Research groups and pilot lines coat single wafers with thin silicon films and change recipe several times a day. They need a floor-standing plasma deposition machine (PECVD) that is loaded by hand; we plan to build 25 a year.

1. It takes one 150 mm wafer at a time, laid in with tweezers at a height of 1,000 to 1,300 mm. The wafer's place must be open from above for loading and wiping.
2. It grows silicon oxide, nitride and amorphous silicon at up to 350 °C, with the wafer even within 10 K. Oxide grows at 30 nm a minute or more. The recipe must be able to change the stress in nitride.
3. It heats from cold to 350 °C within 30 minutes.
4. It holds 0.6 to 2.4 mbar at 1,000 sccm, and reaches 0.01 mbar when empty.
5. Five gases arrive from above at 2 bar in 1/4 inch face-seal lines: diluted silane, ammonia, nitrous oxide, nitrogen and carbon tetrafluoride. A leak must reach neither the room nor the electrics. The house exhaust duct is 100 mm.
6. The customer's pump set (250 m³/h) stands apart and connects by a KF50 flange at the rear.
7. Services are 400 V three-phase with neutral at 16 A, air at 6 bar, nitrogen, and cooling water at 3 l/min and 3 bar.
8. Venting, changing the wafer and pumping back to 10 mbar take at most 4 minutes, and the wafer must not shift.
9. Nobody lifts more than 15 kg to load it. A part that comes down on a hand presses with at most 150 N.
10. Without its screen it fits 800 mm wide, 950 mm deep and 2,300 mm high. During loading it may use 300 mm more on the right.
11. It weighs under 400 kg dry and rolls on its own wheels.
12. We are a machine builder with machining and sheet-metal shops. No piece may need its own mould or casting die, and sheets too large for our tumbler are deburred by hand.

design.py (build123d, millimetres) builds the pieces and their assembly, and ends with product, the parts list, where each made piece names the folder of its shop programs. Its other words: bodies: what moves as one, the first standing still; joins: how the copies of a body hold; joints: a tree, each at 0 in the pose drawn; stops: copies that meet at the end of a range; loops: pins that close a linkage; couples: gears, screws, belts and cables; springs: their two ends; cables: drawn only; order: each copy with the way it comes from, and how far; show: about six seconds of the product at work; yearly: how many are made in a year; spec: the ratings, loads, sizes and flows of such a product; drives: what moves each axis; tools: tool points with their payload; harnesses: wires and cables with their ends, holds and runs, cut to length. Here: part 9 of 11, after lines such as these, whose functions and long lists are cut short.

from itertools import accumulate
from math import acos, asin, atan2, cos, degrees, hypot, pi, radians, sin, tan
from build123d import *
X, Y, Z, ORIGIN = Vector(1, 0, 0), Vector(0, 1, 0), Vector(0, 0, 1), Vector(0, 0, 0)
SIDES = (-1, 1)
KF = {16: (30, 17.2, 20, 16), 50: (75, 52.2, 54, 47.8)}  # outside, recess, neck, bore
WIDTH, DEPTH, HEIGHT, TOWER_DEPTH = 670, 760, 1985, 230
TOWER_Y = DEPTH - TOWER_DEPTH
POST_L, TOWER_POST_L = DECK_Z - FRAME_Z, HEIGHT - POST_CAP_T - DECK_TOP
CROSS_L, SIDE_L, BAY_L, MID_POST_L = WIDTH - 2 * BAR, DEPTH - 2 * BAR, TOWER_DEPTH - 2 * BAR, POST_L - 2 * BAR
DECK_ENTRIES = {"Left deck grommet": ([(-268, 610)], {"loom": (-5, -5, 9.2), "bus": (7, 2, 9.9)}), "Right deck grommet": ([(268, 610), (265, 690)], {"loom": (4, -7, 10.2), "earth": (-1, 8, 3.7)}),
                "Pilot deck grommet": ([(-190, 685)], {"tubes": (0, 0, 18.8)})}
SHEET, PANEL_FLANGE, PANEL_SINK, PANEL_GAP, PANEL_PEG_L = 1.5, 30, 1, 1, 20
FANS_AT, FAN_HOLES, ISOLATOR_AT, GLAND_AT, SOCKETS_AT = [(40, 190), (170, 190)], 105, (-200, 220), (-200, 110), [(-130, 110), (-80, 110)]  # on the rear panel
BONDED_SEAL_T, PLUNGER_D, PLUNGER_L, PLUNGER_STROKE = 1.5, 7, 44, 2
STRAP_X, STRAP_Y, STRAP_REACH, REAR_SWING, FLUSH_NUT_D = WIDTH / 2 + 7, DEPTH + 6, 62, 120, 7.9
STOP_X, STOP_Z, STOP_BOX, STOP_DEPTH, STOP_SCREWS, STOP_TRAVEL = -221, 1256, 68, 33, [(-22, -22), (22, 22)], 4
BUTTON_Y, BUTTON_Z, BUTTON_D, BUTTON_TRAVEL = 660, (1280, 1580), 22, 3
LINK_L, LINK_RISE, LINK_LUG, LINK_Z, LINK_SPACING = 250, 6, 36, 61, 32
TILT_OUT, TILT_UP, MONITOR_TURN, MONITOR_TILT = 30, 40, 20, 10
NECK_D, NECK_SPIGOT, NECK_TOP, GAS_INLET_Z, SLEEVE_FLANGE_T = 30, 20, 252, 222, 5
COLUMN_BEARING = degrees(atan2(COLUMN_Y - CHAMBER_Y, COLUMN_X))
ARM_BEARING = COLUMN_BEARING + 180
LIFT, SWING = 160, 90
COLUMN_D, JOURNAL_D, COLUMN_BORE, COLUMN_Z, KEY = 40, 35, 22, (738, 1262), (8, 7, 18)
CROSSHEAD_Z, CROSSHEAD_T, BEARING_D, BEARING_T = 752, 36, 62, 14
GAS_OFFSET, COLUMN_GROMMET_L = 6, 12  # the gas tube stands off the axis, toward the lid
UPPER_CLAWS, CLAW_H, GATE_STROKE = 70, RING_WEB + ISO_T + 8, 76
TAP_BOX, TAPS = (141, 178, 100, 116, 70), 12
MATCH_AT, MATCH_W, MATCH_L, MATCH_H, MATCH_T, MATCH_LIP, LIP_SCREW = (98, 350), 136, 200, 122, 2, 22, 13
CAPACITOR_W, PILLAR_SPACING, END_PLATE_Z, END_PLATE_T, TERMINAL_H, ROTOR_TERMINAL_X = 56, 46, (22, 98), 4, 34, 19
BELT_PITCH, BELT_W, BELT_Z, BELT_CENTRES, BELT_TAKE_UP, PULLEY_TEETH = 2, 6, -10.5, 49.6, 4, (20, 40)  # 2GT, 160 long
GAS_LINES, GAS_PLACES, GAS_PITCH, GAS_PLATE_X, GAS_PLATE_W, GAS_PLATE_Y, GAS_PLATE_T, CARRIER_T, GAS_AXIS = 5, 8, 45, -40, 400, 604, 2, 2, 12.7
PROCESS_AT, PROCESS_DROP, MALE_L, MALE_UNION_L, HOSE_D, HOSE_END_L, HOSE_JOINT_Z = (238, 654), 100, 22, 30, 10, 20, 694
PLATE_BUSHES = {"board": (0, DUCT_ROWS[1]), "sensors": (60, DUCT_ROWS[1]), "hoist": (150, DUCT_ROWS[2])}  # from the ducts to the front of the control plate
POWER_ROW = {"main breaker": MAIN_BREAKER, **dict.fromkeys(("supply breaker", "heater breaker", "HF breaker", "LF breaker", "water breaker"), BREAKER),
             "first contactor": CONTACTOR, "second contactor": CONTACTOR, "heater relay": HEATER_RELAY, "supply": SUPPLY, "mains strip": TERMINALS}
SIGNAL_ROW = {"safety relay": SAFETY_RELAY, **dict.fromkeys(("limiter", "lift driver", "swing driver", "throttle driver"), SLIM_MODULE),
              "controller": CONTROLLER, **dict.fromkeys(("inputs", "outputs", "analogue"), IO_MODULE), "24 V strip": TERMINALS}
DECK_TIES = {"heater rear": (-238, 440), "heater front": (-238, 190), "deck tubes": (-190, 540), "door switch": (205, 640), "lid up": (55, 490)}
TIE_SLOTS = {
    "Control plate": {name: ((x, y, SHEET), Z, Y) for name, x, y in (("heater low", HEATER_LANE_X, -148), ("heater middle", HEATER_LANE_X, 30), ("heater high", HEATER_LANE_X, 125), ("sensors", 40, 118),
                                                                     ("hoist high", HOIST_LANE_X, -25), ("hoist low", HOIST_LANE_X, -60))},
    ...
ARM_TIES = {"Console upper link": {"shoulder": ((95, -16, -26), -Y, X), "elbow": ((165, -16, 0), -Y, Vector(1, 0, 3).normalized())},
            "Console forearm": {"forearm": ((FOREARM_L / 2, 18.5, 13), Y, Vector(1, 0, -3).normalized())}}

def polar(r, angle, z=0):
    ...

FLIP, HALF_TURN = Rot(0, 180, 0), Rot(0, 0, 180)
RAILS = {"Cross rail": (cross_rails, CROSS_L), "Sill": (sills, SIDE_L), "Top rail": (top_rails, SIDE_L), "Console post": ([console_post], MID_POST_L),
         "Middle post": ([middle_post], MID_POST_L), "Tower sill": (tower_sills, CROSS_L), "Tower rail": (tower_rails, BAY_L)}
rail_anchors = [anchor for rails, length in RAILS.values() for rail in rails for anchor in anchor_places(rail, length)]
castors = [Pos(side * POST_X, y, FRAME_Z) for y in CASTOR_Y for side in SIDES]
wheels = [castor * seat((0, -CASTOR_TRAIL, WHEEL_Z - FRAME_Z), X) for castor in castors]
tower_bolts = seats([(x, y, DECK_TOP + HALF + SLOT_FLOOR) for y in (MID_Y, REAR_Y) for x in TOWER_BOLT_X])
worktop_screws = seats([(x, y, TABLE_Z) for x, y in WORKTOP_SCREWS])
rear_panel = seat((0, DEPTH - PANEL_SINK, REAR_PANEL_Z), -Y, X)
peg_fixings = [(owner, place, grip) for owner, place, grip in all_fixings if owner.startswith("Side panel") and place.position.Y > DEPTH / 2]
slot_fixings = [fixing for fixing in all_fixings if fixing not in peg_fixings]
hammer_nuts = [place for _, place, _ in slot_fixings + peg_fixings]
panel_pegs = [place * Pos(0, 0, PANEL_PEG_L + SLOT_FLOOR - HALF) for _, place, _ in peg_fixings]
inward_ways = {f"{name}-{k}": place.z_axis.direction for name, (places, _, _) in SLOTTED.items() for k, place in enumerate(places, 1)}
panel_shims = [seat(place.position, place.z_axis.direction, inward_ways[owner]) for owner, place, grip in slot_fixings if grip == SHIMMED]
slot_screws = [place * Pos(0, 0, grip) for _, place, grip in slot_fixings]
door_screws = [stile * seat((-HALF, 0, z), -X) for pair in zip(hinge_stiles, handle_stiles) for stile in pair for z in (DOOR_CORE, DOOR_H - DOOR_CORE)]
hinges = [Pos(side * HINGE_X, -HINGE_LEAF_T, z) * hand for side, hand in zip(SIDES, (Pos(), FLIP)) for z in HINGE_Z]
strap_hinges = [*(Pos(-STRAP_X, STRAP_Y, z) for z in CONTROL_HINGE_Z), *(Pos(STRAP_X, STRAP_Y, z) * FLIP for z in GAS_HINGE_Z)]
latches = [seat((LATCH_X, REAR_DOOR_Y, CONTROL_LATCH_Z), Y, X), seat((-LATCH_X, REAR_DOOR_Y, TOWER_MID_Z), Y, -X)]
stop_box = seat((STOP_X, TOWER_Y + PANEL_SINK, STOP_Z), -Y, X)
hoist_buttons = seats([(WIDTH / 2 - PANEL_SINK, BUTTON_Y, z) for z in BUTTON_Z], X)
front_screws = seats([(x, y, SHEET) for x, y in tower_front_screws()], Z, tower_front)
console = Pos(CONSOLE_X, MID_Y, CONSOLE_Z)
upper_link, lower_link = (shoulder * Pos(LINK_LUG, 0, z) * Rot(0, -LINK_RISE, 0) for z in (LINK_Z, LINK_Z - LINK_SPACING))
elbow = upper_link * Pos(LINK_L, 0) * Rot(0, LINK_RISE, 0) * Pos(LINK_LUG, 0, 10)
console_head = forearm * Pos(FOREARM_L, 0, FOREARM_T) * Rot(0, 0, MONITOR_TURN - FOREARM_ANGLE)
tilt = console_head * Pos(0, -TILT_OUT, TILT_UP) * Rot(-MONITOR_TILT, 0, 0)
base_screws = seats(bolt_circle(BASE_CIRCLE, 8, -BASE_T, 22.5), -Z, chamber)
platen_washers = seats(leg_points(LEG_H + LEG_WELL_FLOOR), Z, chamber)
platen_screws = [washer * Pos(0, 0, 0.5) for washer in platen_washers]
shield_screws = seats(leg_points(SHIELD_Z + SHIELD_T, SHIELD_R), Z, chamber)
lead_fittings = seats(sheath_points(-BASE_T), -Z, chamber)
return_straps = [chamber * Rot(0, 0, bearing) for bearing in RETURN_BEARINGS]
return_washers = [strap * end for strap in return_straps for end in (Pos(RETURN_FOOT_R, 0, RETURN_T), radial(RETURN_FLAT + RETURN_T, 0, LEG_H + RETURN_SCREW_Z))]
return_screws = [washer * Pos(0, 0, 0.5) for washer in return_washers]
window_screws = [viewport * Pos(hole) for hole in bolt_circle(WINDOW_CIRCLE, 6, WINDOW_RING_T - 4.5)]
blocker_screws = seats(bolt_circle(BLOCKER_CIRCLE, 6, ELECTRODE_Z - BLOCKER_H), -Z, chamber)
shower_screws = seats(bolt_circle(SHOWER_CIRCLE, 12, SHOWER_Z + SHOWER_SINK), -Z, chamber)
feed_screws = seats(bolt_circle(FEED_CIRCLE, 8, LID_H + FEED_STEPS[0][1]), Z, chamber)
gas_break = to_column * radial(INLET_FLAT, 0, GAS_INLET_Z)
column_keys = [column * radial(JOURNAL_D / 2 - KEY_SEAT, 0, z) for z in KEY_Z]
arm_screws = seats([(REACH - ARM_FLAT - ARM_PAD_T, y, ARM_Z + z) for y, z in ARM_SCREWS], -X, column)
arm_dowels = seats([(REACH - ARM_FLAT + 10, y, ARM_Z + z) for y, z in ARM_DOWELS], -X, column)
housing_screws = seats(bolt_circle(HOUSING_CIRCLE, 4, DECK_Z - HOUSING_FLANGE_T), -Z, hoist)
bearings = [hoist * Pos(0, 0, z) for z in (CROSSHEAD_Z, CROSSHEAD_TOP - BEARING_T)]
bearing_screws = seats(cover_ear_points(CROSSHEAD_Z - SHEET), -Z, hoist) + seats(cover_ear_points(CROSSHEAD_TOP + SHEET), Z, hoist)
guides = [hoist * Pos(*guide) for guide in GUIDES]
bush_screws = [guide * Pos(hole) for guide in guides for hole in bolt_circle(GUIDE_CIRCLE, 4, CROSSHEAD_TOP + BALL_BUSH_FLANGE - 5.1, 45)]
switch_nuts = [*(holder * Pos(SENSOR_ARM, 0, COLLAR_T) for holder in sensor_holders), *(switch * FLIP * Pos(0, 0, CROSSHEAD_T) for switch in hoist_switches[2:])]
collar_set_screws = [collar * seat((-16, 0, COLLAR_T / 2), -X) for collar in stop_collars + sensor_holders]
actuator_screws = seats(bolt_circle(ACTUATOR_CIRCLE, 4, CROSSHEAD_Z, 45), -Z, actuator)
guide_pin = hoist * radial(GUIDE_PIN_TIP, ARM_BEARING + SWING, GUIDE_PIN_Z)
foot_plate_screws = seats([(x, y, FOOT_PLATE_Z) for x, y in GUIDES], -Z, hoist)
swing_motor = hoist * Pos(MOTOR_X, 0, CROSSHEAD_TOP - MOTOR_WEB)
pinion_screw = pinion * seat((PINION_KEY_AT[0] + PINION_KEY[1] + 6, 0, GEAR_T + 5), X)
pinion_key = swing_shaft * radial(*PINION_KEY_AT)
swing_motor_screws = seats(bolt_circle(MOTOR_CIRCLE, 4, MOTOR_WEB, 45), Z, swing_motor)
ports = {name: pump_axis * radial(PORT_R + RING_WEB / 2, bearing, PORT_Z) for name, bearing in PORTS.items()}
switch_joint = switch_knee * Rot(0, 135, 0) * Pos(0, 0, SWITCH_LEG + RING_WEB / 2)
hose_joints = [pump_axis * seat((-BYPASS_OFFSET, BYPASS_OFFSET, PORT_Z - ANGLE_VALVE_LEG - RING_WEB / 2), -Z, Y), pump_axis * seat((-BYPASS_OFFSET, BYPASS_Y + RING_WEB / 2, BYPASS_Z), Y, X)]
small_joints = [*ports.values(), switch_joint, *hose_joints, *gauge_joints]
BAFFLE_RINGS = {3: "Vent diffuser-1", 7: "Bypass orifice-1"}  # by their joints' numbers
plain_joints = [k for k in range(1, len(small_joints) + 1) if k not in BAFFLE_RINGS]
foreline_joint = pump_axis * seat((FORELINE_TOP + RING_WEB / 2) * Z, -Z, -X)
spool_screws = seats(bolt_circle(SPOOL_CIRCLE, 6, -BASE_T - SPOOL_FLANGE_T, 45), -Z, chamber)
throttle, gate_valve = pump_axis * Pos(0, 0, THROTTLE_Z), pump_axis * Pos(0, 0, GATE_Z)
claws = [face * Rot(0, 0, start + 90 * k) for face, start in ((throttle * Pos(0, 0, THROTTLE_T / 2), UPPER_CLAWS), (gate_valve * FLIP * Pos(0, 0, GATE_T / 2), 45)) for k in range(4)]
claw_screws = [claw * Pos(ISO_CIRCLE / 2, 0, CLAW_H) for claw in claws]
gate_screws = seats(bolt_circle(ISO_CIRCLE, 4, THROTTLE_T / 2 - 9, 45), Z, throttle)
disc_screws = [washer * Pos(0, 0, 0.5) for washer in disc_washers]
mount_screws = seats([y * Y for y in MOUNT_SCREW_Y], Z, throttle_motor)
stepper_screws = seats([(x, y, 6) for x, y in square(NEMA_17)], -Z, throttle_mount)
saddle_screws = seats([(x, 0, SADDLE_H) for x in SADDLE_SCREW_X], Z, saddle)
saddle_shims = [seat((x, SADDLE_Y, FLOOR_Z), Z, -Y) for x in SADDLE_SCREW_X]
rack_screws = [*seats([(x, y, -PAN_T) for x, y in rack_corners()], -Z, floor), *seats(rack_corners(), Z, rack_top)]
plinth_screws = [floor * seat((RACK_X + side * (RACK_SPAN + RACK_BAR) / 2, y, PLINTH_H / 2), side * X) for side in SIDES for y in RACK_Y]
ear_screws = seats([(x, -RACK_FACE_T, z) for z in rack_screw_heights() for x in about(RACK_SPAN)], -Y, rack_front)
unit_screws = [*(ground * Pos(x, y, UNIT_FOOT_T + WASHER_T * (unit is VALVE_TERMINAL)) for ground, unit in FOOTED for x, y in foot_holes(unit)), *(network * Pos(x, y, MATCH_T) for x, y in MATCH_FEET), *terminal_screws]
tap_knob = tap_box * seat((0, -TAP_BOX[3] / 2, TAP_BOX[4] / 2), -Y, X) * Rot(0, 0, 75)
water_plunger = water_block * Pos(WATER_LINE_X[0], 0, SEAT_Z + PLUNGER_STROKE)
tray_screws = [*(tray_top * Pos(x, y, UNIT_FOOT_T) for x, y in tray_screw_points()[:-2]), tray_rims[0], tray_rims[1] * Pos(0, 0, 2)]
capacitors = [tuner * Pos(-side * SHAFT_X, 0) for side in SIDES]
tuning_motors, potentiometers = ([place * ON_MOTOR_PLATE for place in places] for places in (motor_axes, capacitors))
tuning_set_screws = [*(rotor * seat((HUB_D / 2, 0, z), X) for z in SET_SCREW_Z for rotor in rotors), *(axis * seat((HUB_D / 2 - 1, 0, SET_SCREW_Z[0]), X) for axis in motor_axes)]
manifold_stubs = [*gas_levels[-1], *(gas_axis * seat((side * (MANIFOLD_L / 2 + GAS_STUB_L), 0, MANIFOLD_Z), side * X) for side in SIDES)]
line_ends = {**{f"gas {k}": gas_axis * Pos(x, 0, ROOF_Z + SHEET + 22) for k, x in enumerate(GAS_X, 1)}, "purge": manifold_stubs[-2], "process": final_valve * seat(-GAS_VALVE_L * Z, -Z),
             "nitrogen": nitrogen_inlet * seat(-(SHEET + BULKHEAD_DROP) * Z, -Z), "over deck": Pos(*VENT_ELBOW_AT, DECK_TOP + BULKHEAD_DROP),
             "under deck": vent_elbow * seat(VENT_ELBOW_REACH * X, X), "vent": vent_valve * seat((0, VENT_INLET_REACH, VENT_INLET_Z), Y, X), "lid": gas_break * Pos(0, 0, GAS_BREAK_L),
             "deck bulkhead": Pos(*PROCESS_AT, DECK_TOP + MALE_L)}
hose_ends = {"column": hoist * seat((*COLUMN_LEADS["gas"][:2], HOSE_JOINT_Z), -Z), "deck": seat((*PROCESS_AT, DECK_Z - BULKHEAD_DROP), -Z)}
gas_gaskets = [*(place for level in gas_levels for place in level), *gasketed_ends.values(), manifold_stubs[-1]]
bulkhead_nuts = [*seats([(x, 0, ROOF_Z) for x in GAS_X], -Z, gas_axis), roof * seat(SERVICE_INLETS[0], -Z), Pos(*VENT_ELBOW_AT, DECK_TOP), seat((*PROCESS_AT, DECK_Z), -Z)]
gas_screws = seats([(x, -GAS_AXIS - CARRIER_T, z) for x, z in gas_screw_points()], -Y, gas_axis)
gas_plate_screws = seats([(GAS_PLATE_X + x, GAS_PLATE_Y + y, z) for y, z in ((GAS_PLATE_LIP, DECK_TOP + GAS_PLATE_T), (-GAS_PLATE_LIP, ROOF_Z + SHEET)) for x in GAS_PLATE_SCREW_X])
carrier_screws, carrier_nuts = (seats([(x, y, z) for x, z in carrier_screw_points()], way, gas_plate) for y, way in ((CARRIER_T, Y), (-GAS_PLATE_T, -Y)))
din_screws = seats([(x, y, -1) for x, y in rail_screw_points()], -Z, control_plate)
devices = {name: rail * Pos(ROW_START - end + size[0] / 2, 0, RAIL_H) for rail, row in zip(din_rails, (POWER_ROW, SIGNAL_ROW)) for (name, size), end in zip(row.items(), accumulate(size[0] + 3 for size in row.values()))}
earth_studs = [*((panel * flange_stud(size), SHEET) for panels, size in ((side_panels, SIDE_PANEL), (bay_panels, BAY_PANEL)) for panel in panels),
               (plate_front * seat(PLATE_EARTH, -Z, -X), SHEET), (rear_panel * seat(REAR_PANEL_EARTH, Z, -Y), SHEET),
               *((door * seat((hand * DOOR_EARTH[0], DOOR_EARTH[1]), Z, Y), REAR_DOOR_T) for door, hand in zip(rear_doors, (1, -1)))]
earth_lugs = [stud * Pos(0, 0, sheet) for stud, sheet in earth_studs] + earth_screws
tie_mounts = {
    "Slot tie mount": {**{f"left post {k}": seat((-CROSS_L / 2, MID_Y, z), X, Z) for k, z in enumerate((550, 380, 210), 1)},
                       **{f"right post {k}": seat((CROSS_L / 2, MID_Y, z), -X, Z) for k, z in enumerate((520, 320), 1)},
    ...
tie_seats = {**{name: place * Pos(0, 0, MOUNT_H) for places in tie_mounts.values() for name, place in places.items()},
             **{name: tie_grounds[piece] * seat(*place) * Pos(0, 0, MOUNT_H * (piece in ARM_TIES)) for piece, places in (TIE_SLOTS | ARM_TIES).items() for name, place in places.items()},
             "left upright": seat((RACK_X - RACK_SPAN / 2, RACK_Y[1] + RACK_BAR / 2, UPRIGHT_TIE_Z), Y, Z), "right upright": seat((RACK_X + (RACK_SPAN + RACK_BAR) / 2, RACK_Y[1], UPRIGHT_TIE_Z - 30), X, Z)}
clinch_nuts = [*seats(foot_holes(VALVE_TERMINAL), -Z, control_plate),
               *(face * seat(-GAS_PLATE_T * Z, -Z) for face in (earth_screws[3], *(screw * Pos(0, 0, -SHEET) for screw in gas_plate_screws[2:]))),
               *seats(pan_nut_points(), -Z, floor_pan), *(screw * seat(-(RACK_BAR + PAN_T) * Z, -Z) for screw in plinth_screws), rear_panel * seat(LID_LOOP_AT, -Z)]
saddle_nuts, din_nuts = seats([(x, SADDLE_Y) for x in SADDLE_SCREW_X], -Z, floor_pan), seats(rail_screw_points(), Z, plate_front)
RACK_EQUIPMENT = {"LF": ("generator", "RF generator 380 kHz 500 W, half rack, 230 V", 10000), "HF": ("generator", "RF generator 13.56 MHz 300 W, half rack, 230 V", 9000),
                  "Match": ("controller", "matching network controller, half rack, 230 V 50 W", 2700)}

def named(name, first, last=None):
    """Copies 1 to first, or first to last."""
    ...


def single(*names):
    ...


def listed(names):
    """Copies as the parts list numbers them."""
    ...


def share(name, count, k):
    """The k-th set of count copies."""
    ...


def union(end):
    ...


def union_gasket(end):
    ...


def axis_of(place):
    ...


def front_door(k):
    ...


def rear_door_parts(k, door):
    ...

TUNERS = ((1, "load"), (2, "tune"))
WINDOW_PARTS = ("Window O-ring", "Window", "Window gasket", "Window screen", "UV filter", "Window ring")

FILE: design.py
BODIES = {
    "frame": ["Deck-1"],
    "carriage": [*single("Crosshead", "Actuator case", "Actuator gear head", "Actuator motor", "Swing motor case"), *named("Bearing outer ring", 2), *named("Bearing circlip", 2), *named("Ball bush", 2), *named("Bush screw", 8),
                 *named("Bearing cover", 2), *named("Bearing screw", 6), *named("Actuator screw", 4), *named("Swing motor screw", 4), *named("Hoist switch", 3, 4), *named("Switch nut", 3, 4), *named("Stud tie mount", 2)],
    "lid": [*single("Lid", "Lid arm", "Column", "Swing gear", "Target screw", "Bearing spacer", "Insulator", "Backing electrode", "Electrode neck", "Neck sleeve", "Neck nut", "Blocker plate",
                    "Foil gasket", "Showerhead", "Feedthrough housing", "Gas break", "Inlet O-ring", "Contact band", "RF jack", "RF plug", "Nut spacer", "Neck washer", "Neck disc spring", *WINDOW_PARTS),
            *single("Inlet grommet", "Lid line", "Male union", "Hose end"), union("lid"), union_gasket("lid"), union_gasket("column"), "Earth screw-8",
            *(copy for name in ("Insulator O-ring", "Insulator pin", "Column key", "Lock washer", "Column nut", "Bearing inner ring", "Arm dowel", "Column grommet") for copy in named(name, 2)),
            *named("Window screw", 6), *named("Blocker screw", 6), *named("Showerhead screw", 12), *named("Feedthrough screw", 8), *named("Arm screw", 4)],
    "swing rotor": single("Swing pinion", "Swing motor shaft", "Pinion key", "Pinion set screw"),
    "throttle": [*single("Throttle shaft", "Throttle disc", "Throttle motor shaft", "Shaft clip", "Coupling"), *named("Shaft set screw", 2), *named("Disc screw", 2), *named("Disc washer", 2)],
    "gate": ["Gate-1"],
    "water valve": ["Water plunger-1"],
    **{f"{name} capacitor": [f"{name.title()} rotor-1", *(f"{part}-{k}" for part in ("Drive shaft", "Shaft pulley", "Potentiometer spindle", "Tuning set screw")), f"Tuning set screw-{k + 2}"] for k, name in TUNERS},
    **{f"{name} motor": [f"Tuning motor shaft-{k}", f"Motor pulley-{k}", f"Tuning set screw-{k + 4}"] for k, name in TUNERS},
    "left door": front_door(1),
    "right door": front_door(2),
    "control door": rear_door_parts(1, "Control door"),
    "gas door": rear_door_parts(2, "Gas door"),
    "control latch": ["Latch cam-1"],
    "gas latch": ["Latch cam-2"],
    "shoulder": ["Console shoulder-1"],
    "upper link": ["Console upper link-1"],
    "lower link": ["Console lower link-1"],
    "elbow": ["Console elbow-1"],
    "forearm": ["Console forearm-1"],
    "head": ["Console head-1"],
    "monitor": [*single("Console plate", "Keyboard tray", "Monitor", "Monitor screen", "Keyboard"), *named("Monitor screw", 4), *named("Keyboard screw", 2)],
    "stop button": ["Stop button-1"],
    **{f"hoist button {k}": [f"Hoist button-{k}"] for k in (1, 2)},
    "isolator": ["Isolator handle-1"],
    "tap knob": ["Tap knob-1"],
    **{f"fork {k}": [f"Castor fork-{k}"] for k in range(1, 5)},
    **{f"wheel {k}": [f"Castor wheel-{k}"] for k in range(1, 5)},
}

# The two flanges under each KF16 clamp
KF16_PAIRS = [("Port stub-1", "Gauge valve-1"), ("Port stub-2", "Bypass valve-1"), ("Port stub-3", "Vent valve-1"), ("Port stub-4", "Gauge valve-2"), ("Port stub-5", "Small flange-1"),
              ("Small flange-2", "Pressure switch-1"), ("Bypass valve-1", "Bypass hose-1"), ("Small flange-3", "Bypass hose-1"), ("Gauge valve-1", "Manometer-1"), ("Gauge valve-2", "Wide range gauge-1")]
CLAMP_HALVES = ("clamp", "clamp jaw")
DEVICE_COPIES = dict(zip(devices, [*single("Main breaker", "Branch breaker", "Transformer breaker"), *named("Branch breaker", 2, 3), "Residual current breaker-1", *named("Contactor", 2),
                                   *single("Heater relay", "Power supply", "Terminal strip", "Safety relay", "Temperature limiter"), *named("Motor driver", 3), "Logic controller-1", *named("IO module", 3), "Fuse strip-1"]))
SWITCHGEAR = [[DEVICE_COPIES[name] for name in row] for row in (POWER_ROW, SIGNAL_ROW)]
TOWER_POSTS = [*named("Tower post", 3), "Tower hinge post-1"]
BASE_POSTS = [*named("Front post", 2), "Rear hinge post-1", "Rear post-1"]
PAN_NUTS = [*named("Clinch nut", 8, 27), *named("Saddle nut", 2)]
STUDDED = [*named("Side panel", 2), *named("Bay panel", 2), *single("Control plate", "Rear panel", "Control door", "Gas door")]

DECK_GROMMETS = [copy for name, (places, _) in DECK_ENTRIES.items() for copy in named(name, len(places))]
MOUNT_COPIES = {**{name: f"{piece}-{k}" for piece, places in tie_mounts.items() for k, name in enumerate(places, 1)},
                **{name: f"{piece}-1" for piece, places in (TIE_SLOTS | ARM_TIES).items() for name in places}, "left upright": "Rack upright-3", "right upright": "Rack upright-4"}
# Tie mounts that are turned into a slot or stuck on
MOUNTED_ON = {"Console post-1": ["left post 1", "left post 2", "left post 3"], "Middle post-1": ["right post 1", "right post 2"], "Top rail-1": ["top rail 1", "top rail 2", "top rail 3", "door earth"],
              "Cross rail-5": ["front rail 1", "front rail 2"], "Match cover-1": ["match top", "match coax"], "Console panel-1": ["lower tubes", "upper tubes", "gas door switch"], "Rear panel-1": ["water", "computer"],
              "Tower side panel-1": ["lower button", "upper button"], "Bay panel-2": ["lower bay", "upper bay"], "Hinge stile-1": ["left door"], "Hinge stile-2": ["right door"],
              "Tower front panel-1": ["lamp"]}
# Runs of gas parts that are orbital-welded end to end
WELDED_RUNS = [[union("nitrogen"), *single("Nitrogen feed", "Nitrogen regulator", "Purge valve", "Purge line"), union("purge")], [*single("Nitrogen regulator", "Vent drop"), union("over deck")],
               [union("under deck"), "Vent line-1", union("vent")], [*single("Branch valve", "Silane bend", "Silane bypass valve"), "Silane bend-2", "Branch valve-2"],
               [union("process"), "Process line-1", union("deck bulkhead")], [union("lid"), *single("Lid line", "Male union")]]

# Welds are TIG, on the vacuum side where the torch gets there; the heaters, whose sheaths carry their filler, are pressed into the platen, and it is brazed shut over them in a vacuum furnace
JOINS = [
    *([f"Post cap-{k}", post, "press"] for k, post in enumerate(TOWER_POSTS, 1)),
    *([bush, "Deck-1", "snap"] for bush in DECK_GROMMETS),
    *([bush, "Column housing-1", "glue"] for bush in named("Column bush", 2)), ["Column wiper-1", "Column housing-1", "press"],
    *([part, "Control plate-1", "press"] for part in (*named("Clinch nut", 4), *named("Standoff", 6), *named("DIN nut", len(din_nuts)))),
    *([nut, "Floor pan-1", "press"] for nut in PAN_NUTS),
    *([nut, "Rack plinth-1", "press"] for nut in named("Clinch nut", 28, 31)),
    *([nut, "Gas plate-1", "press"] for nut in named("Clinch nut", 5, 7) + named("Cover nut", 7, 6 + len(carrier_nuts))),
    *([f"Earth stud-{k}", sheet, "press"] for k, sheet in enumerate(STUDDED, 1)),
    *([nut, door, "press"] for k, door in enumerate(STUDDED[-2:], 1) for nut in share("Flush nut", 4, k)),
    *([f"{door} {part}-1", f"{door}-1", join] for door in ("Control door", "Gas door") for part, join in (("frame", "weld"), ("seal", "glue"))),
    *([bush, "Throttle body-1", "press"] for bush in single("Shaft gland", "End bush")),
    *([dowel, "Lid-1", "press"] for dowel in named("Arm dowel", 2)),
    ["Console grommet-1", "Console panel-1", "snap"], *([bush, "Control plate-1", "snap"] for bush in named("Plate grommet", len(PLATE_BUSHES))), ["Partition grommet-1", "Match partition-1", "snap"],
    *([MOUNT_COPIES[name], ground, "clamp" if name in tie_mounts["Slot tie mount"] else "glue"] for ground, names in MOUNTED_ON.items() for name in names), [f"Clinch nut-{len(clinch_nuts)}", "Rear panel-1", "press"],
    ["Water cover-1", "Chamber base-1", "weld"],
    ["Platen top-1", "Heater plate-1", "braze"], *([heater, plate, "braze"] for heater in single("Inner heater", "Outer heater") for plate in single("Heater plate", "Platen top")),
    ["Wafer-1", "Platen top-1", "rests"], ["Float sleeve-1", "Foot plate-1", "rests"],
    ["Guide pin-1", "Column housing-1", "press"], *([grommet, "Column-1", "press"] for grommet in named("Column grommet", 2)),
    ["Electrode neck-1", "Backing electrode-1", "weld"], ["Contact band-1", "Electrode neck-1", "press"],
    ["Insulator pin-1", "Backing electrode-1", "press"], ["Insulator pin-2", "Lid-1", "press"], ["Inlet grommet-1", "Feedthrough housing-1", "press"],
    *([part, "Match chassis-1", "press"] for part in (*named("Cover nut", 4), *named("Partition stud", 2))),
    *([nut, "Match partition-1", "press"] for nut in named("Cover nut", 5, 6)),
    ["RF strap-1", "RF detector-1", "solder"], ["RF strap-2", "Panel jack-2", "solder"],
    *([stub, "Port spool-1", "weld"] for stub in (*named("Port stub", 5), *single("Spool funnel", "Valve flange"))),
    *([flange, "Reducer cone-1", "weld"] for flange in ("Valve flange-2", "Foreline flange-3")),
    *([flange, "Switch tube-1", "weld"] for flange in named("Small flange", 2)),
    ["Small flange-3", "Bypass tube-1", "weld"], ["Bypass tube-1", "Foreline-1", "weld"],
    *([flange, "Foreline-1", "weld"] for flange in named("Foreline flange", 2)),
    *([stub, "Gas manifold-1", "weld"] for stub in named("Manifold stub", GAS_LINES + 2)),
    *([*pair, "weld"] for run in WELDED_RUNS for pair in zip(run, run[1:])),
    *([f"KF16 {half}-{k}", flange, "clamp"] for k, pair in enumerate(KF16_PAIRS, 1) for flange in pair for half in CLAMP_HALVES),
    *([f"KF50 {half}-1", flange, "clamp"] for flange in ("Foreline flange-1", "Foreline flange-3") for half in CLAMP_HALVES),
    *([device, f"DIN rail-{k}", "snap"] for k, row in enumerate(SWITCHGEAR, 1) for device in row),
    *([cover, duct, "snap"] for cover, duct in zip(named("Duct cover", 3) + named("Riser cover", 2), named("Wiring duct", 3) + named("Riser duct", 2))),
]


def joint(name, on, moves, place, axis, travel=None, kind="hinge", **more):
    return {"name": name, "type": kind, "on": on, "moves": moves, "at": place.position, "axis": axis, **({"range": travel} if travel else {}), **more}


CONSOLE_LIFT = [-15, 45]
JOINTS = [
    joint("lid lift", "frame", "carriage", guides[1] * Pos(0, 0, CROSSHEAD_Z), Z, [0, LIFT], "slide"),
    joint("lid swing", "carriage", "lid", bearings[1], Z, [0, SWING], after={"lid lift": LIFT}),
    joint("swing motor", "carriage", "swing rotor", swing_motor, Z),
    joint("throttle", "frame", "throttle", throttle, X, [0, 90]),
    joint("gate", "frame", "gate", gate_valve, Y, [0, GATE_STROKE], "slide"),
    joint("water valve", "frame", "water valve", water_plunger, Y, [0, PLUNGER_STROKE], "slide"),
    *(joint(f"{name} capacitor", "frame", f"{name} capacitor", capacitors[k - 1] * Pos(0, 0, END_PLATE_Z[0]), Y, [-90, 90]) for k, name in TUNERS),
    *(joint(f"{name} motor", "frame", f"{name} motor", tuning_motors[k - 1], Y) for k, name in TUNERS),
    # Open, the doors swing free; shut, magnets hold the front ones and latches the rear ones
    joint("left door", "frame", "left door", hinges[0], -Z, [0, 180], holds_by="hand"),
    joint("right door", "frame", "right door", hinges[2], Z, [0, 180], holds_by="hand"),
    joint("control door", "frame", "control door", strap_hinges[0], Z, [0, REAR_SWING], after={"control latch": 90}, holds_by="hand"),
    joint("gas door", "frame", "gas door", strap_hinges[2], -Z, [0, REAR_SWING], after={"gas latch": 90}, holds_by="hand"),
    joint("control latch", "control door", "control latch", latches[0], Y, [0, 90], holds_by=["Latch housing-1", "Latch cam-1"]),
    joint("gas latch", "gas door", "gas latch", latches[1], Y, [0, 90], holds_by=["Latch housing-2", "Latch cam-2"]),
    joint("console swivel", "frame", "shoulder", console, Z, [-80, 60], after={"console elbow": -120}, holds_by=single("Console bracket", "Console shoulder")),
    joint("console lift", "shoulder", "upper link", upper_link, Y, CONSOLE_LIFT, holds_by=single("Console shoulder", "Console upper link")),
    joint("lower link", "shoulder", "lower link", lower_link, Y, CONSOLE_LIFT),
    joint("elbow pin", "upper link", "elbow", upper_link * Pos(LINK_L, 0), -Y, CONSOLE_LIFT),
    joint("console elbow", "elbow", "forearm", elbow, Z, [-240, 0], holds_by=single("Console elbow", "Console forearm")),
    joint("monitor turn", "forearm", "head", console_head, Z, [-55, 35], after={"console elbow": -60}, holds_by=single("Console forearm", "Console head")),
    joint("monitor tilt", "head", "monitor", tilt, polar(1, MONITOR_TURN), [-15, 10], holds_by=single("Console head", "Console plate")),
    joint("stop button", "frame", "stop button", stop_box, Y, [0, STOP_TRAVEL], "slide", holds_by=single("Stop cover", "Stop button")),
    *(joint(f"hoist button {k}", "frame", f"hoist button {k}", button, -X, [0, BUTTON_TRAVEL], "slide") for k, button in enumerate(hoist_buttons, 1)),
    joint("isolator", "frame", "isolator", rear_panel * Pos(*ISOLATOR_AT), Y, [0, 90], holds_by=single("Isolator body", "Isolator handle")),
    joint("tap switch", "frame", "tap knob", tap_knob, Y, [-180, 180 - 360 / TAPS], holds_by=single("Tap box", "Tap knob")),
    *(joint(f"castor {k}", "frame", f"fork {k}", castor, Z) for k, castor in enumerate(castors, 1)),
    *(joint(f"wheel {k}", f"fork {k}", f"wheel {k}", wheel, X) for k, wheel in enumerate(wheels, 1)),
]


# ---------------------------------------------------------------- Order of assembly

def put(what, way=None, travel=None, *onward, **more):
    """Onward moves lead round what stands in the straight way out."""
    approach = {"path": [travel * Vector(way), *onward]} if onward else {"from": way, "travel": travel} if travel else {}
    return {"put": listed([what] if isinstance(what, str) else what), **approach, **more}


def group(name, *steps):
    return {"group": name, "steps": list(steps)}


def fit(name, places, travel, numbers=None, onward=lambda place: ()):
    """Screws and the like come in one by one, each along its own axis."""
    return [put(f"{name}-{k}", axis_of(places[k - 1]), travel, *onward(places[k - 1])) for k in numbers or range(1, len(places) + 1)]


RAIL_COPIES = [copy for name, (rails, _) in RAILS.items() for copy in named(name, len(rails))]


def rail_ends(rail):
    """An anchor drops into each pocket with its screw, and the nut is started on the tip."""
    first, steps = 2 * RAIL_COPIES.index(rail) + 1, []
    for k in (first, first + 1):
        place = rail_anchors[k - 1]
        steps += [group(f"anchor {k}", put(f"Rail anchor-{k}"), *fit("Rail screw", rail_anchors, 45, [k])), put(f"@anchor {k}", place.x_axis.direction, 20),
                  put(f"Rail nut-{k}", axis_of(place * FLIP), 12)]
    return steps


def slide_in(rail, way, travel):
    """A rail's two nuts slide along the slots of its neighbours."""
    return [group(rail.lower(), put(rail), *rail_ends(rail)), put("@" + rail.lower(), way, travel)]

def on_slots(copy, *steps, onward=lambda place: ()):
    """Hammer nuts and pegs, then the piece, then its shims and screws."""
    numbers = [k for k, (owner, _, _) in enumerate(slot_fixings + peg_fixings, 1) if owner == copy]
    screws = [k for k in numbers if k <= len(slot_screws)]
    nuts = [put(f"Hammer nut-{k}", axis_of(nut), 12, turn={"at": nut.position, "axis": axis_of(nut), "angle": 90}) for k, nut in enumerate(hammer_nuts, 1) if k in numbers]
    pegs = [put(f"Panel peg-{k}", axis_of(peg), 15) for k, peg in enumerate(panel_pegs, 1) if k + len(slot_screws) in numbers]
    shims = [put(f"Shim-{k}", inward_ways[copy], 20, 5 * shim.z_axis.direction, *onward(shim)) for k, shim in enumerate(panel_shims, 1) if k in screws]
    return [*nuts, *pegs, *steps, *shims, *fit("Slot screw", slot_screws, 15, screws, onward)]


def earth_steps(k):
    """The k-th earth point, on a bare spot: a pressed stud with its nut, or a screw. The ring terminal goes under it when the harness is laid."""
    way, screw = axis_of(earth_lugs[k - 1]), k - len(earth_studs)
    return [put(f"Earth screw-{screw}", way, 15)] if screw > 0 else [put(f"Earth stud-{k}", -Vector(way), 15), put(f"Earth nut-{k}", way, 15)]


def mount_steps(*names):
    """Tie mounts come in along their axes; those in slots get a quarter turn."""
    turns = {name: {"turn": {"at": place.position, "axis": axis_of(place), "angle": 90}} for name, place in tie_mounts["Slot tie mount"].items()}
    return [put(MOUNT_COPIES[name], axis_of(tie_seats[name]), 12, **turns.get(name, {})) for name in names]


def side_pair(panels):
    steps = []
    for copy, side in zip(panels, SIDES):
        fittings = [*(earth_steps(STUDDED.index(copy) + 1) if copy in STUDDED else ()), *mount_steps(*MOUNTED_ON.get(copy, ()))]
        fitted = [group(copy.lower(), put(copy), *fittings)] if fittings else []
        what, hook = "@" + copy.lower() if fitted else copy, {"at": (side * (WIDTH / 2 - PANEL_SINK), TOWER_Y - PANEL_GAP, 0), "axis": Z, "angle": 6 * side}
        step = put(what, -Y, 10, 60 * side * X, turn=hook) if copy.startswith("Side panel") else put(what, side * X, 50)
        steps += [*fitted, *on_slots(copy, step, onward=lambda screw: (-25 * side * X, 20 * Z))]
    return steps


def door_switch_steps(k):
    return on_slots(f"Door switch-{k}", put(f"Door switch-{k}", -Z, 40), onward=lambda screw: [-25 * Z])


def rod_fittings(k):
    """The lower or the upper stop collar and switch, slid up the guide rods."""
    return [group(f"end switch {k}", put(f"Sensor holder-{k}"), put(f"Hoist switch-{k}", Z, 50), *fit("Switch nut", switch_nuts, 20, [k])),
            put(f"@end switch {k}", -Z, 430 if k == 2 else 190), put(f"Stop collar-{k}", -Z, 430 if k == 2 else 190),
            *fit("Collar set screw", collar_set_screws, 10, (k, k + 2))]


def centred(size, k, way):
    centring = f"{size} ring-{k}" if size != "KF16" else BAFFLE_RINGS.get(k) or f"KF16 ring-{plain_joints.index(k) + 1}"
    return [put(centring, way, 10), put(f"{size} O-ring-{k}", way, 10)]


def clamped(size, k, place, *onward, jaw_onward=()):
    across, travel = place.y_axis.direction, 0.6 * KF[int(size[2:])][0]
    return [put(f"{size} clamp-{k}", -across, travel, *onward), put(f"{size} clamp jaw-{k}", across, travel, *jaw_onward)]


def on_port(k, what):
    place = small_joints[k - 1]
    way, down = place.z_axis.direction, -120 * Z
    unit_way, clamp_way, jaw_way = {"Gauge valve-1": ((-120 * Y, down), (-50 * Y, down), ()), "Bypass valve-1": ((), (down,), ()), "Vent valve-1": ((), (), (50 * X, down)),
                                    "Manometer-1": ((down,), (-10 * Y, down), (10 * Y, down)), "Wide range gauge-1": ((), (down,), ())}.get(what, ((), (), ()))
    return [*centred("KF16", k, way), put(what, path=[10 * way, *unit_way]), *clamped("KF16", k, place, *clamp_way, jaw_onward=jaw_way)]


def front_door_steps(k, side):
    return [group(f"pane {k}", put(f"Door pane-{k}"), put(f"Glazing gasket-{k}", in_place="wound")),
            group(f"door {k}", put(f"Hinge stile-{k}"), put(share("Door rail", 2, k), -side * X, 20), put(f"@pane {k}", -side * X, 240), put(f"Handle stile-{k}", -side * X, 20),
                  *fit("Door screw", door_screws, 60, range(4 * k - 3, 4 * k + 1)), put(f"Door handle-{k}", -Y, 20), put(share("Handle screw", 2, k), Y, 35),
                  put(f"Catch plate-{k}", Y, 10), put(share("Catch screw", 2, k), Y, 15), *earth_steps(k + 13), *mount_steps(*MOUNTED_ON[f"Hinge stile-{k}"])),
            put(f"@door {k}", -Y, 60), *(put([f"Frame leaf-{j}", f"Door leaf-{j}"], -Y, 20) for j in (2 * k - 1, 2 * k))]


def rear_door_steps(k, door):
    name = f"rear door {k}"
    return [group(name, put(f"{door}-1"), put(f"{door} frame-1", -Y, 10), put(share("Flush nut", 4, k), -Y, 10), *earth_steps(k + 6), put(f"{door} seal-1", -Y, 40),
                  put([f"Latch housing-{k}", f"Latch cam-{k}"], -Y, 30), put(f"Latch nut-{k}", Y, 25),
                  *(put([f"Strap hinge base-{j}", f"Hinge strap-{j}"], Y, 20) for j in (2 * k - 1, 2 * k)), put(share("Strap screw", 4, k), Y, 12)),
            put("@" + name, path=[-12 * latches[k - 1].x_axis.direction, 60 * Y])]


FRAME_STEPS = [
    put("Sill-1"), *slide_in("Cross rail-2", -Y, SIDE_L), *slide_in("Cross rail-1", -Y, SIDE_L), put("Sill-2", -Y, SIDE_L),
    *slide_in("Console post-1", Y, 220), *slide_in("Middle post-1", Y, 220), put(named("Top rail", 2), -Y, 220),
    *(step for rail in named("Sill", 2) + named("Top rail", 2) for step in rail_ends(rail)), put(BASE_POSTS, Z, POST_L + 20),
    *slide_in("Cross rail-3", -Z, 60), *slide_in("Cross rail-4", -Z, 60), *slide_in("Cross rail-5", Z, 60), *slide_in("Cross rail-6", Z, 60),
    put(named("Foot nut", 4), -Z, 20), put(named("Levelling foot", 4), -Z, 40), *(put([f"Castor {part}-{k}" for part in ("stem", "fork", "wheel")], -Z, 40) for k in range(1, 5)),
    group("floor", put("Floor pan-1"), put(PAN_NUTS, -Z, 10)),
    *on_slots("Floor pan-1", put("@floor", path=[10 * Z, -DEPTH * Y])), put(named("Earth block", 2), Z, 15), *earth_steps(9), *earth_steps(10), *on_slots("Frame earth-1", put("Unit washer-5", -X, 10)),
    *(step for copy in named("Door catch", 2) for step in on_slots(copy, put(copy, -Z, 40))), *side_pair(named("Bay panel", 2)),
    *mount_steps(*tie_mounts["Slot tie mount"]),
    group("chamber base", put("Chamber base-1"), put("Water cover-1", -Z, 20), put([*named("Water fitting", 2), "Wall sensor-1"], -Z, 20), *earth_steps(13)),
    group("housing", put("Column housing-1"), put("Column bush-1", -Z, 50), put("Column bush-2", Z, 50), put("Column wiper-1", Z, 10)),
    group("deck", put("Deck-1"), put("@chamber base", -Z, 30), *fit("Base screw", base_screws, 40), put("@housing", -Z, 120), *fit("Housing screw", housing_screws, 30),
          put(named("Guide rod", 2), -Z, 20), put(named("Deck screw", 5, 6), Z, 35), put(DECK_GROMMETS, Z, 20), *earth_steps(11), *mount_steps(*DECK_TIES),
          put("Vent elbow-1", -Z, 50), put("Deck bulkhead-1", Z, 50), *fit("Bulkhead nut", bulkhead_nuts, 35, (GAS_LINES + 2, GAS_LINES + 3))),
    put("@deck", Z, 540), put(named("Deck screw", 4), Z, 35), put("Worktop-1", Z, 110), *fit("Worktop screw", worktop_screws, 15),
]
PLATEN_STEPS = [
    put(single("Lid O-ring", "RF contact seal"), Z, 20), put(named("Shield spacer", 3) + named("Pillar", 3), Z, 20), put("Heat shield-1", Z, 30), *fit("Shield screw", shield_screws, 30),
    group("platen", put("Heater plate-1"), put(single("Inner heater", "Outer heater"), Z, 150), put("Platen top-1", Z, 20)),
    group("platen with probes", put("@platen"), put(named("Thermocouple", 2), -Z, 10)),
    put("@platen with probes", Z, 130), put(named("Platen washer", 3), Z, 25), put(named("Showerhead screw", 13, 15), Z, 45), put("Wafer-1", Z, 20),
    *(put(f"Return strap-{k}", strap.x_axis.direction, 5, 60 * Z) for k, strap in enumerate(return_straps, 1)),
    *fit("Platen washer", platen_washers + return_washers, 10, range(4, 10)), *fit("Showerhead screw", shower_screws + platen_screws + return_screws, 25, range(16, 22)),
    put(named("Inlet O-ring", 2, 1 + len(lead_fittings)), -Z, 60), put(named("Lead fitting", len(lead_fittings)), -Z, 60),
]
HOIST_STEPS = [
    *rod_fittings(2), put("Column-1", Z, 470), *fit("Guide pin", [guide_pin], 30, onward=lambda pin: (-80 * Z, 200 * X)),
    *fit("Column key", column_keys, 15), put("Swing gear-1", -Z, 80), put("Target screw-1", -Z, 12),
    group("carriage", put("Crosshead-1"), put("Bearing circlip-1", -Z, 20), put("Bearing circlip-2", Z, 20),
          put(["Bearing outer ring-1", "Bearing inner ring-1"], -Z, 20), put("Bearing spacer-1", Z, 30), put(["Bearing outer ring-2", "Bearing inner ring-2"], Z, 20),
          put("Bearing cover-1", -Z, 10), put("Bearing cover-2", Z, 10), *fit("Bearing screw", bearing_screws, 15),
          put(named("Ball bush", 2), Z, 45), *fit("Bush screw", bush_screws, 20), put(single("Swing motor case", "Swing motor shaft"), -Z, 75), *fit("Swing motor screw", swing_motor_screws, 20),
          *fit("Pinion key", [pinion_key], 5), put("Swing pinion-1", Z, 35), *fit("Pinion set screw", [pinion_screw], 12),
          put(single("Actuator case", "Actuator gear head", "Actuator motor", "Actuator rod"), Z, 300), *fit("Actuator screw", actuator_screws, 50),
          put(named("Hoist switch", 3, 4), -Z, 50), put(named("Switch nut", 3, 4), -Z, 20), *mount_steps("hoist loop", "carriage")),
    put("@carriage", -Z, 340, -60 * X, -600 * Y), *(put(copy, -Z, 20) for copy in single("Nut spacer", "Lock washer", "Column nut")), *rod_fittings(1),
    *(put(copy, -Z, 110) for copy in single("Float sleeve", "Float spring")),
    group("foot plate", put("Foot plate-1"), put(named("Hoist switch", 5, 6), Z, 30), put(named("Switch nut", 5, 6), Z, 40)),
    put("@foot plate", -Z, 90), *fit("Foot plate screw", foot_plate_screws, 40), put("Float circlip-1", -Z, 20), put("Float screw-1", -Z, 45, 200 * X),
]
LID_STEPS = [
    group("electrode", put("Backing electrode-1"), put("Electrode neck-1", Z, 35), put("Blocker plate-1", -Z, 20), *fit("Blocker screw", blocker_screws, 20), put("Foil gasket-1", -Z, 20),
          put("Showerhead-1", -Z, 25), *fit("Showerhead screw", shower_screws, 30), put(["Insulator O-ring-2", "Insulator pin-1"], Z, 140), put("Insulator-1", Z, 140)),
    group("gas break", put("Gas break-1"), put("Inlet O-ring-1", axis_of(gas_break * FLIP), 10)),
    group("lid", put("Lid-1"), put(["Insulator O-ring-1", "Insulator pin-2"], -Z, 150), put("@electrode", -Z, NECK_TOP + 10), put("Neck sleeve-1", Z, 120), *(put(f"Neck {part}-1", Z, 65) for part in ("washer", "disc spring", "nut")), put("Contact band-1", Z, 15),
          put("Feedthrough housing-1", Z, 70), *fit("Feedthrough screw", feed_screws, 25), put("@gas break", axis_of(gas_break), 60), put("RF jack-1", Z, 35), put("RF plug-1", Z, 20),
          put("Inlet grommet-1", axis_of(gas_break), 40), put(union_gasket("lid"), axis_of(gas_break), 20), *earth_steps(16),
          *(put(copy, -Y, 25) for copy in single(*WINDOW_PARTS)), *fit("Window screw", window_screws, 25),
          *fit("Arm dowel", arm_dowels, 15), put("Lid arm-1", polar(1, COLUMN_BEARING), 20), *fit("Arm screw", arm_screws, 40)),
    put("@lid", Z, 180), put("Lock washer-2", Z, 20), put("Column nut-2", Z, 20),
    # The gas line goes down the column's empty bore; the earth lead and the coaxial lead follow, and that gets its lower plug, a clamp type, afterwards
    group("lid line", put("Lid line-1"), put(union("lid"), polar(1, ARM_BEARING), 10), put("Male union-1", -Z, 10)),
    put("@lid line", polar(1, COLUMN_BEARING), 13, 21 * Z, polar(13 - GAS_OFFSET, ARM_BEARING), (COLUMN_Z[1] - HOSE_JOINT_Z) * Z),
    *(put(f"Column grommet-{k}", side * Z, COLUMN_GROMMET_L + 2, polar(COLUMN_BORE, COLUMN_BEARING)) for k, side in enumerate(SIDES, 1)),
]

VACUUM_STEPS = [
    group("spool", put("Port spool-1"), *fit("Port stub", list(ports.values()), 15), put("Valve flange-1", -Z, 10), put("Spool funnel-1", Z, 10), put("Spool O-ring-1", Z, 10)),
    put("@spool", -Z, 30), *fit("Spool screw", spool_screws, 140),
    group("stepper", put(single("Throttle motor case", "Throttle motor shaft")), put("Coupling-1", X, 20), put("Shaft set screw-2", Z, 10)),
    group("throttle drive", put("Throttle mount-1"), put("@stepper", -X, 40), *fit("Stepper screw", stepper_screws, 50)),
    # The O-ring goes on over the shaft's tail, so that it never meets the edges of the disc's flat
    group("throttle", put("Throttle body-1"), put("End bush-1", -X, 120), put("Throttle shaft-1", -X, 120), put("Shaft O-ring-1", -X, 50), put("Shaft gland-1", -X, 50), put("Shaft clip-1", -Z, 20),
          put("Thrust washer-1", -X, 20), put("Throttle disc-1", Z, 20), put(named("Disc washer", 2), Z, 20), *fit("Disc screw", disc_screws, 20),
          put("@throttle drive", -X, 25), *fit("Mount screw", mount_screws, 55), put("Shaft set screw-1", Z, 25)),
    group("cone", put("Reducer cone-1"), put("Valve flange-2", Z, 10), put("Foreline flange-3", -Z, 15)),
    group("valves", put(single("Gate valve body", "Gate")), *centred("ISO63", 2, Z), put("@throttle", Z, 20), *fit("Gate screw", gate_screws, 45), *centred("ISO63", 1, Z),
          *centred("ISO63", 3, -Z), put("@cone", -Z, 20), put(named("Claw", 5, 8), -Z, 100), put(named("Claw screw", 5, 8), -Z, 40)),
    put("@valves", -Z, 30), *(put(f"Claw-{k}", path=[12 * Z, 40 * claw.x_axis.direction]) for k, claw in enumerate(claws[:4], 1)),
    *fit("Claw screw", claw_screws[:4], 37, onward=lambda screw: [80 * screw.x_axis.direction]),
    group("switch tube", put("Switch tube-1"), put("Small flange-1", axis_of(ports["switch"] * FLIP), 10), put("Small flange-2", axis_of(switch_joint), 10)),
    *(step for k, what in enumerate((*single("Gauge valve", "Bypass valve", "Vent valve"), "Gauge valve-2", "@switch tube", "Pressure switch-1"), 1) for step in on_port(k, what)),
    *on_port(9, "Manometer-1"), *on_port(10, "Wide range gauge-1"),
    group("foreline", put("Foreline-1"), put("Foreline flange-1", Z, 20), put("Foreline flange-2", Y, 20), put("Bypass tube-1", -X, 20), put("Small flange-3", Y, 20),
          *centred("KF50", 1, Z), *on_port(8, "Bypass hose-1"), *centred("KF16", 7, Z)),
    put("@foreline", path=[-6 * Z, 600 * Y]), *clamped("KF50", 1, foreline_joint), *clamped("KF16", 7, hose_joints[0]),
    *(put(copy, -Y, 440) for copy in (*named("Shim", len(panel_shims) + 1, len(panel_shims + saddle_shims)), "Pipe saddle-1")), put("Pipe saddle-2", Z, 40), *fit("Saddle screw", saddle_screws, 75),
    group("vent line", put("Vent line-1"), *(put([part("under deck"), part("vent")], -X, 15) for part in (union, union_gasket))), put("@vent line", X, 14, -40 * Z, 400 * Y),
    put(named("Pillar", 4, 5), -Z, 70), put("Terminal block-1", -Z, 45), *fit("Unit screw", unit_screws, 35, (16, 17)),
]
MATCH_STEPS = [
    group("tuning drive", put("Motor plate-1"), *(put([f"{part}-{k}" for part in parts], -Y, 30) for k in (1, 2) for parts in (("Tuning motor case", "Tuning motor shaft"), ("Potentiometer case", "Potentiometer spindle"))),
          put(named("Tuner screw", 4) + named("Potentiometer nut", 2), Y, 25), put(named("Motor pulley", 2), Y, 20), *fit("Tuning set screw", tuning_set_screws, 10, (5, 6)),
          put(named("Tuning belt", 2), Z, BELT_CENTRES, 20 * Y)),
    *(group(f"{name} capacitor", put(single(f"{name.title()} capacitor", f"{name.title()} rotor")), put(f"Drive shaft-{k}", -Y, 25), *fit("Tuning set screw", tuning_set_screws, 25, [k + 2])) for k, name in TUNERS),
    group("tuner", put("Match partition-1"), put(named("Cover nut", 5, 6), -Z, 5, -30 * Y), put("Partition grommet-1", Y, 10), put(named("Plate spacer", 3), -Y, 25), put(named("Match screw", 9, 11), Y, 15),
          put("@load capacitor", Y, 30), put("@tune capacitor", Y, 30), put("LF choke-1", Y, 110), put([*named("Match screw", 8), "Match screw-15"], -Y, 40), put(named("Shaft pulley", 2), -Y, 25), put("@tuning drive", -Y, 30),
          put(named("Match screw", 12, 14), -Y, 50), *fit("Tuning set screw", tuning_set_screws, 40, (1, 2))),
    group("matching network", put("Match chassis-1"), put(named("Cover nut", 4), -Z, 5, MATCH_W * X), put(named("Partition stud", 2), -Z, 15), put("Panel socket-3", Y, 20), put("Gland nut-3", -Y, 40, -50 * X),
          put("@tuner", Z, 10, (MATCH_W + 10) * X), *(put(f"Partition nut-{k}", Z, 10, 20 * side * X) for k, side in enumerate(SIDES, 1)),
          put("RF detector-1", -Y, 50, 50 * Z), put(named("Panel jack", 2), Y, 20), put(named("Tuner screw", 7, 8), Y, 30),
          put(named("Jack nut", 2), -Y, 30, 50 * Z), put(named("RF strap", 2), -Y, 12, 60 * Z),
          put("Earth strap-1", Z, 2, -17 * Y, 25 * Z, -12 * Y, 60 * Z), put("Tuner screw-9", Z, 60), put("Match screw-22", Y, 15), put("Partition nut-3", -Y, 9, MATCH_W * X),
          put("Match coil-1", Z, 8, -6 * Y, 60 * Z), put(named("Coil screw", 2) + named("Tuner screw", 5, 6), Z, 60)),
]
UNIT_STEPS = [
    group("rack", put("Rack plinth-1"), *fit("Clinch nut", clinch_nuts, 10, range(28, 32)),
          put(named("Rack upright", 4), Z, 60), *fit("Plinth screw", plinth_screws, 30), put("Rack top-1", Z, 20), put(named("Rack screw", 5, 8), Z, 15),
          put(single("Tap box", "Tap knob"), Z, 20), put("@matching network", Z, 20), *fit("Unit screw", unit_screws, 14, range(5, 9)), put(named("Unit screw", 13, 15), Z, MATCH_H + 10),
          put("Match cover-1", Z, MATCH_H + 10), put(named("Match screw", 16, 21), Z, 15), *mount_steps("drape", *MOUNTED_ON["Match cover-1"])),
    put("@rack", path=[4 * Z, -500 * Y]), put(named("Cable plug", 3), Y, 20), *fit("Rack screw", rack_screws[:4], 15),
    *(put([f"{name} {part}-1" for part in (case, "display", "keys")], -Y, 520) for name, (case, _, _) in RACK_EQUIPMENT.items()), *fit("Ear screw", ear_screws, 15), put(named("Cable plug", 4, 5), Y, 20),
    put("Drip tray-1", Z, 5, -DEPTH * Y), put("Leak sensor-1", Z, 15, 100 * Y), put(named("Tray screw", 13, 14), Z, 25, 100 * Y),
    *(step for k, what in enumerate((single("Circulator", "Circulator pump", "Circulator tank", "Thermostat", "Thermostat display"), single("Heater transformer", "Terminal box"), "Water filter-1"), 1)
      for step in (put(what, Z, 20), *fit("Tray screw", tray_screws, 28, range(4 * k - 3, 4 * k + 1)))),
    put("Computer-1", Z, 20), *fit("Unit screw", unit_screws[:4], 90),
    group("controls", put("Control plate-1"), put(named("Clinch nut", 4) + named("Standoff", 6), Y, 15), put(named("DIN nut", len(din_nuts)), -Y, 35), *earth_steps(5), put(named("Plate grommet", len(PLATE_BUSHES)), -Y, 10),
          put(named("DIN rail", 2) + named("Wiring duct", 3), Y, 20), put(named("Riser duct", 2), Y, 70), *fit("DIN screw", din_screws, 70), *(put(row, Y, 80) for row in SWITCHGEAR),
          put(single("Valve terminal", "Interlock board"), -Y, 40), put(named("Unit washer", 4), -Y, 10),
          put(named("Unit screw", 9, 12) + named("Board screw", 2) + named("Cover pillar", 4), -Y, 10),
          put("Board cover-1", -Y, 50), put(named("Board screw", 3, 6), -Y, 50)),
    *on_slots("Control plate-1", put("@controls", Y, 240), onward=lambda screw: [-28 * Y]), *door_switch_steps(1),
]
LONE_UNITS = ("Air regulator", "Exhaust switch", "Silane detector")
TOWER_STEPS = [
    group("tower front", put("Tower front panel-1"), put([*single("Lamp base", "Blue lamp", "Green lamp", "Amber lamp", "Red lamp", "Lamp cap"), *named("Lamp coupling", 3)], -Y, 20),
          put(single("Stop box", "Stop cover", "Stop button"), -Y, 20), put(named("Stop cover screw", 4), -Y, 30), *fit("Tower front screw", front_screws, 15), *mount_steps("lamp")),
    group("tower", put("Tower sill-1"), *rail_ends("Tower sill-1"), put(TOWER_POSTS[:2], Z, 60), *slide_in("Tower rail-1", -Z, 60), *slide_in("Tower rail-2", -Z, 60), put(TOWER_POSTS[2:], Z, 60),
          *slide_in("Tower sill-2", -Z, 60), *(step for rail in ("Tower rail-3", "Tower rail-4", "Cross rail-7", "Cross rail-8") for step in slide_in(rail, Z, 60)), put(named("Post cap", 4), Z, 15),
          *on_slots("Tower front panel-1", put("@tower front", -Y, 50)), *side_pair(single("Console panel", "Tower side panel")), *door_switch_steps(2)),
    put("@tower", Z, 30), *fit("Tower bolt", tower_bolts, 60),
    *(put([f"Hoist button body-{k}", f"Hoist button-{k}"], X, 40) for k in (1, 2)), put(named("Button nut", 2), -X, 40),
    group("manifold", put("Gas manifold-1"), *fit("Manifold stub", manifold_stubs, 10)),
    group("gas plate", put("Gas plate-1"), *fit("Clinch nut", clinch_nuts, 10, range(5, 8)), put(named("Cover nut", 7, 6 + len(carrier_nuts)), -Y, 25)),
    *(group(name.lower(), put(f"{name}-1"), put(f"Unit carrier-{k}", -Y, 10), put(share("Gas screw", 2, k + 1), -Y, 12)) for k, name in enumerate(LONE_UNITS, GAS_LINES + 4)),
    group("nitrogen lines", put("Nitrogen regulator-1"), put("Purge valve-1", -X, 10), put("Purge line-1", -X, 10), put(union("purge"), X, 10),
          put("Nitrogen feed-1", Z, 10), put(union("nitrogen"), Z, 10), put("Vent drop-1", -Z, 10), put(union("over deck"), -Z, 10)),
    group("silane bypass", put("Silane bypass valve-1"), put("Silane bend-1", Z, 10), put("Silane bend-2", -Z, 10)),
    group("process line", put("Process line-1"), put(union("process"), -X, 10), put(union("deck bulkhead"), -Z, 10)),
    group("gas lines", put("@manifold"), put(f"Face seal gasket-{len(gas_gaskets)}", X, 10), put("Final valve-1", X, 20), put(union_gasket("purge"), -X, 10), put("@nitrogen lines", -X, 14, 120 * Y),
          put(union_gasket("process"), X, 10), put("@process line", X, 14),
          *(step for k, parts in ((5, [*share("Gas valve", GAS_LINES - 1, 2), "Branch valve-2"]), (4, named("Flow controller", GAS_LINES)),
                                  (3, [*named("Gas valve", GAS_LINES - 1), "Branch valve-1"]), (2, named("Gas filter", GAS_LINES)))
            for step in (put(share("Face seal gasket", GAS_LINES, k), Z, 20), put(parts, Z, 20))),
          put(named("Face seal gasket", GAS_LINES), Z, 20), put("@silane bypass", X, 20), put(["Manifold carrier-1", *named("Unit carrier", GAS_LINES + 3)], -Y, 20),
          *fit("Gas screw", gas_screws[:-2 * len(LONE_UNITS)], 12), put("@gas plate", -Y, 40), *(put("@" + name.lower(), Y, 20) for name in LONE_UNITS), put(named("Gas screw", len(gas_screws) + 1, len(gas_screws + carrier_screws)), Y, 110), *earth_steps(12)),
    put([union_gasket("over deck"), union_gasket("deck bulkhead")], Z, 20), put("@gas lines", Z, TOWER_POST_L + 20), put(union_gasket("nitrogen"), Z, 20), *fit("Gas plate screw", gas_plate_screws[:2], 70),
    group("exhaust", put("Exhaust collar-1"), put("Hose elbow-1", -X, 10)),
    group("roof", put("Roof-1"), put("@exhaust", Z, 40), put([*named("Gas bulkhead", GAS_LINES), *single("Nitrogen inlet", "Air inlet")], Z, 40),
          put([*named("Collar screw", 4), *named("Bulkhead nut", GAS_LINES + 1), "Inlet nut-1"], -Z, 35)),
    *on_slots("Roof-1", put("@roof", Z, 80)), put(named("Gas plate screw", 3, 4), Z, 15),
    *(step for end in list(line_ends)[:GAS_LINES] for step in (put(union_gasket(end), axis_of(line_ends[end]), 20), put(union(end), axis_of(line_ends[end]), 14, 30 * Y, 20 * X))),
    put([union_gasket(end) for end in hose_ends], -Z, 15), put("Hose end-1", -Z, 15, 300 * X), put("Hose end-2", -Z, 40, 200 * Y),
]
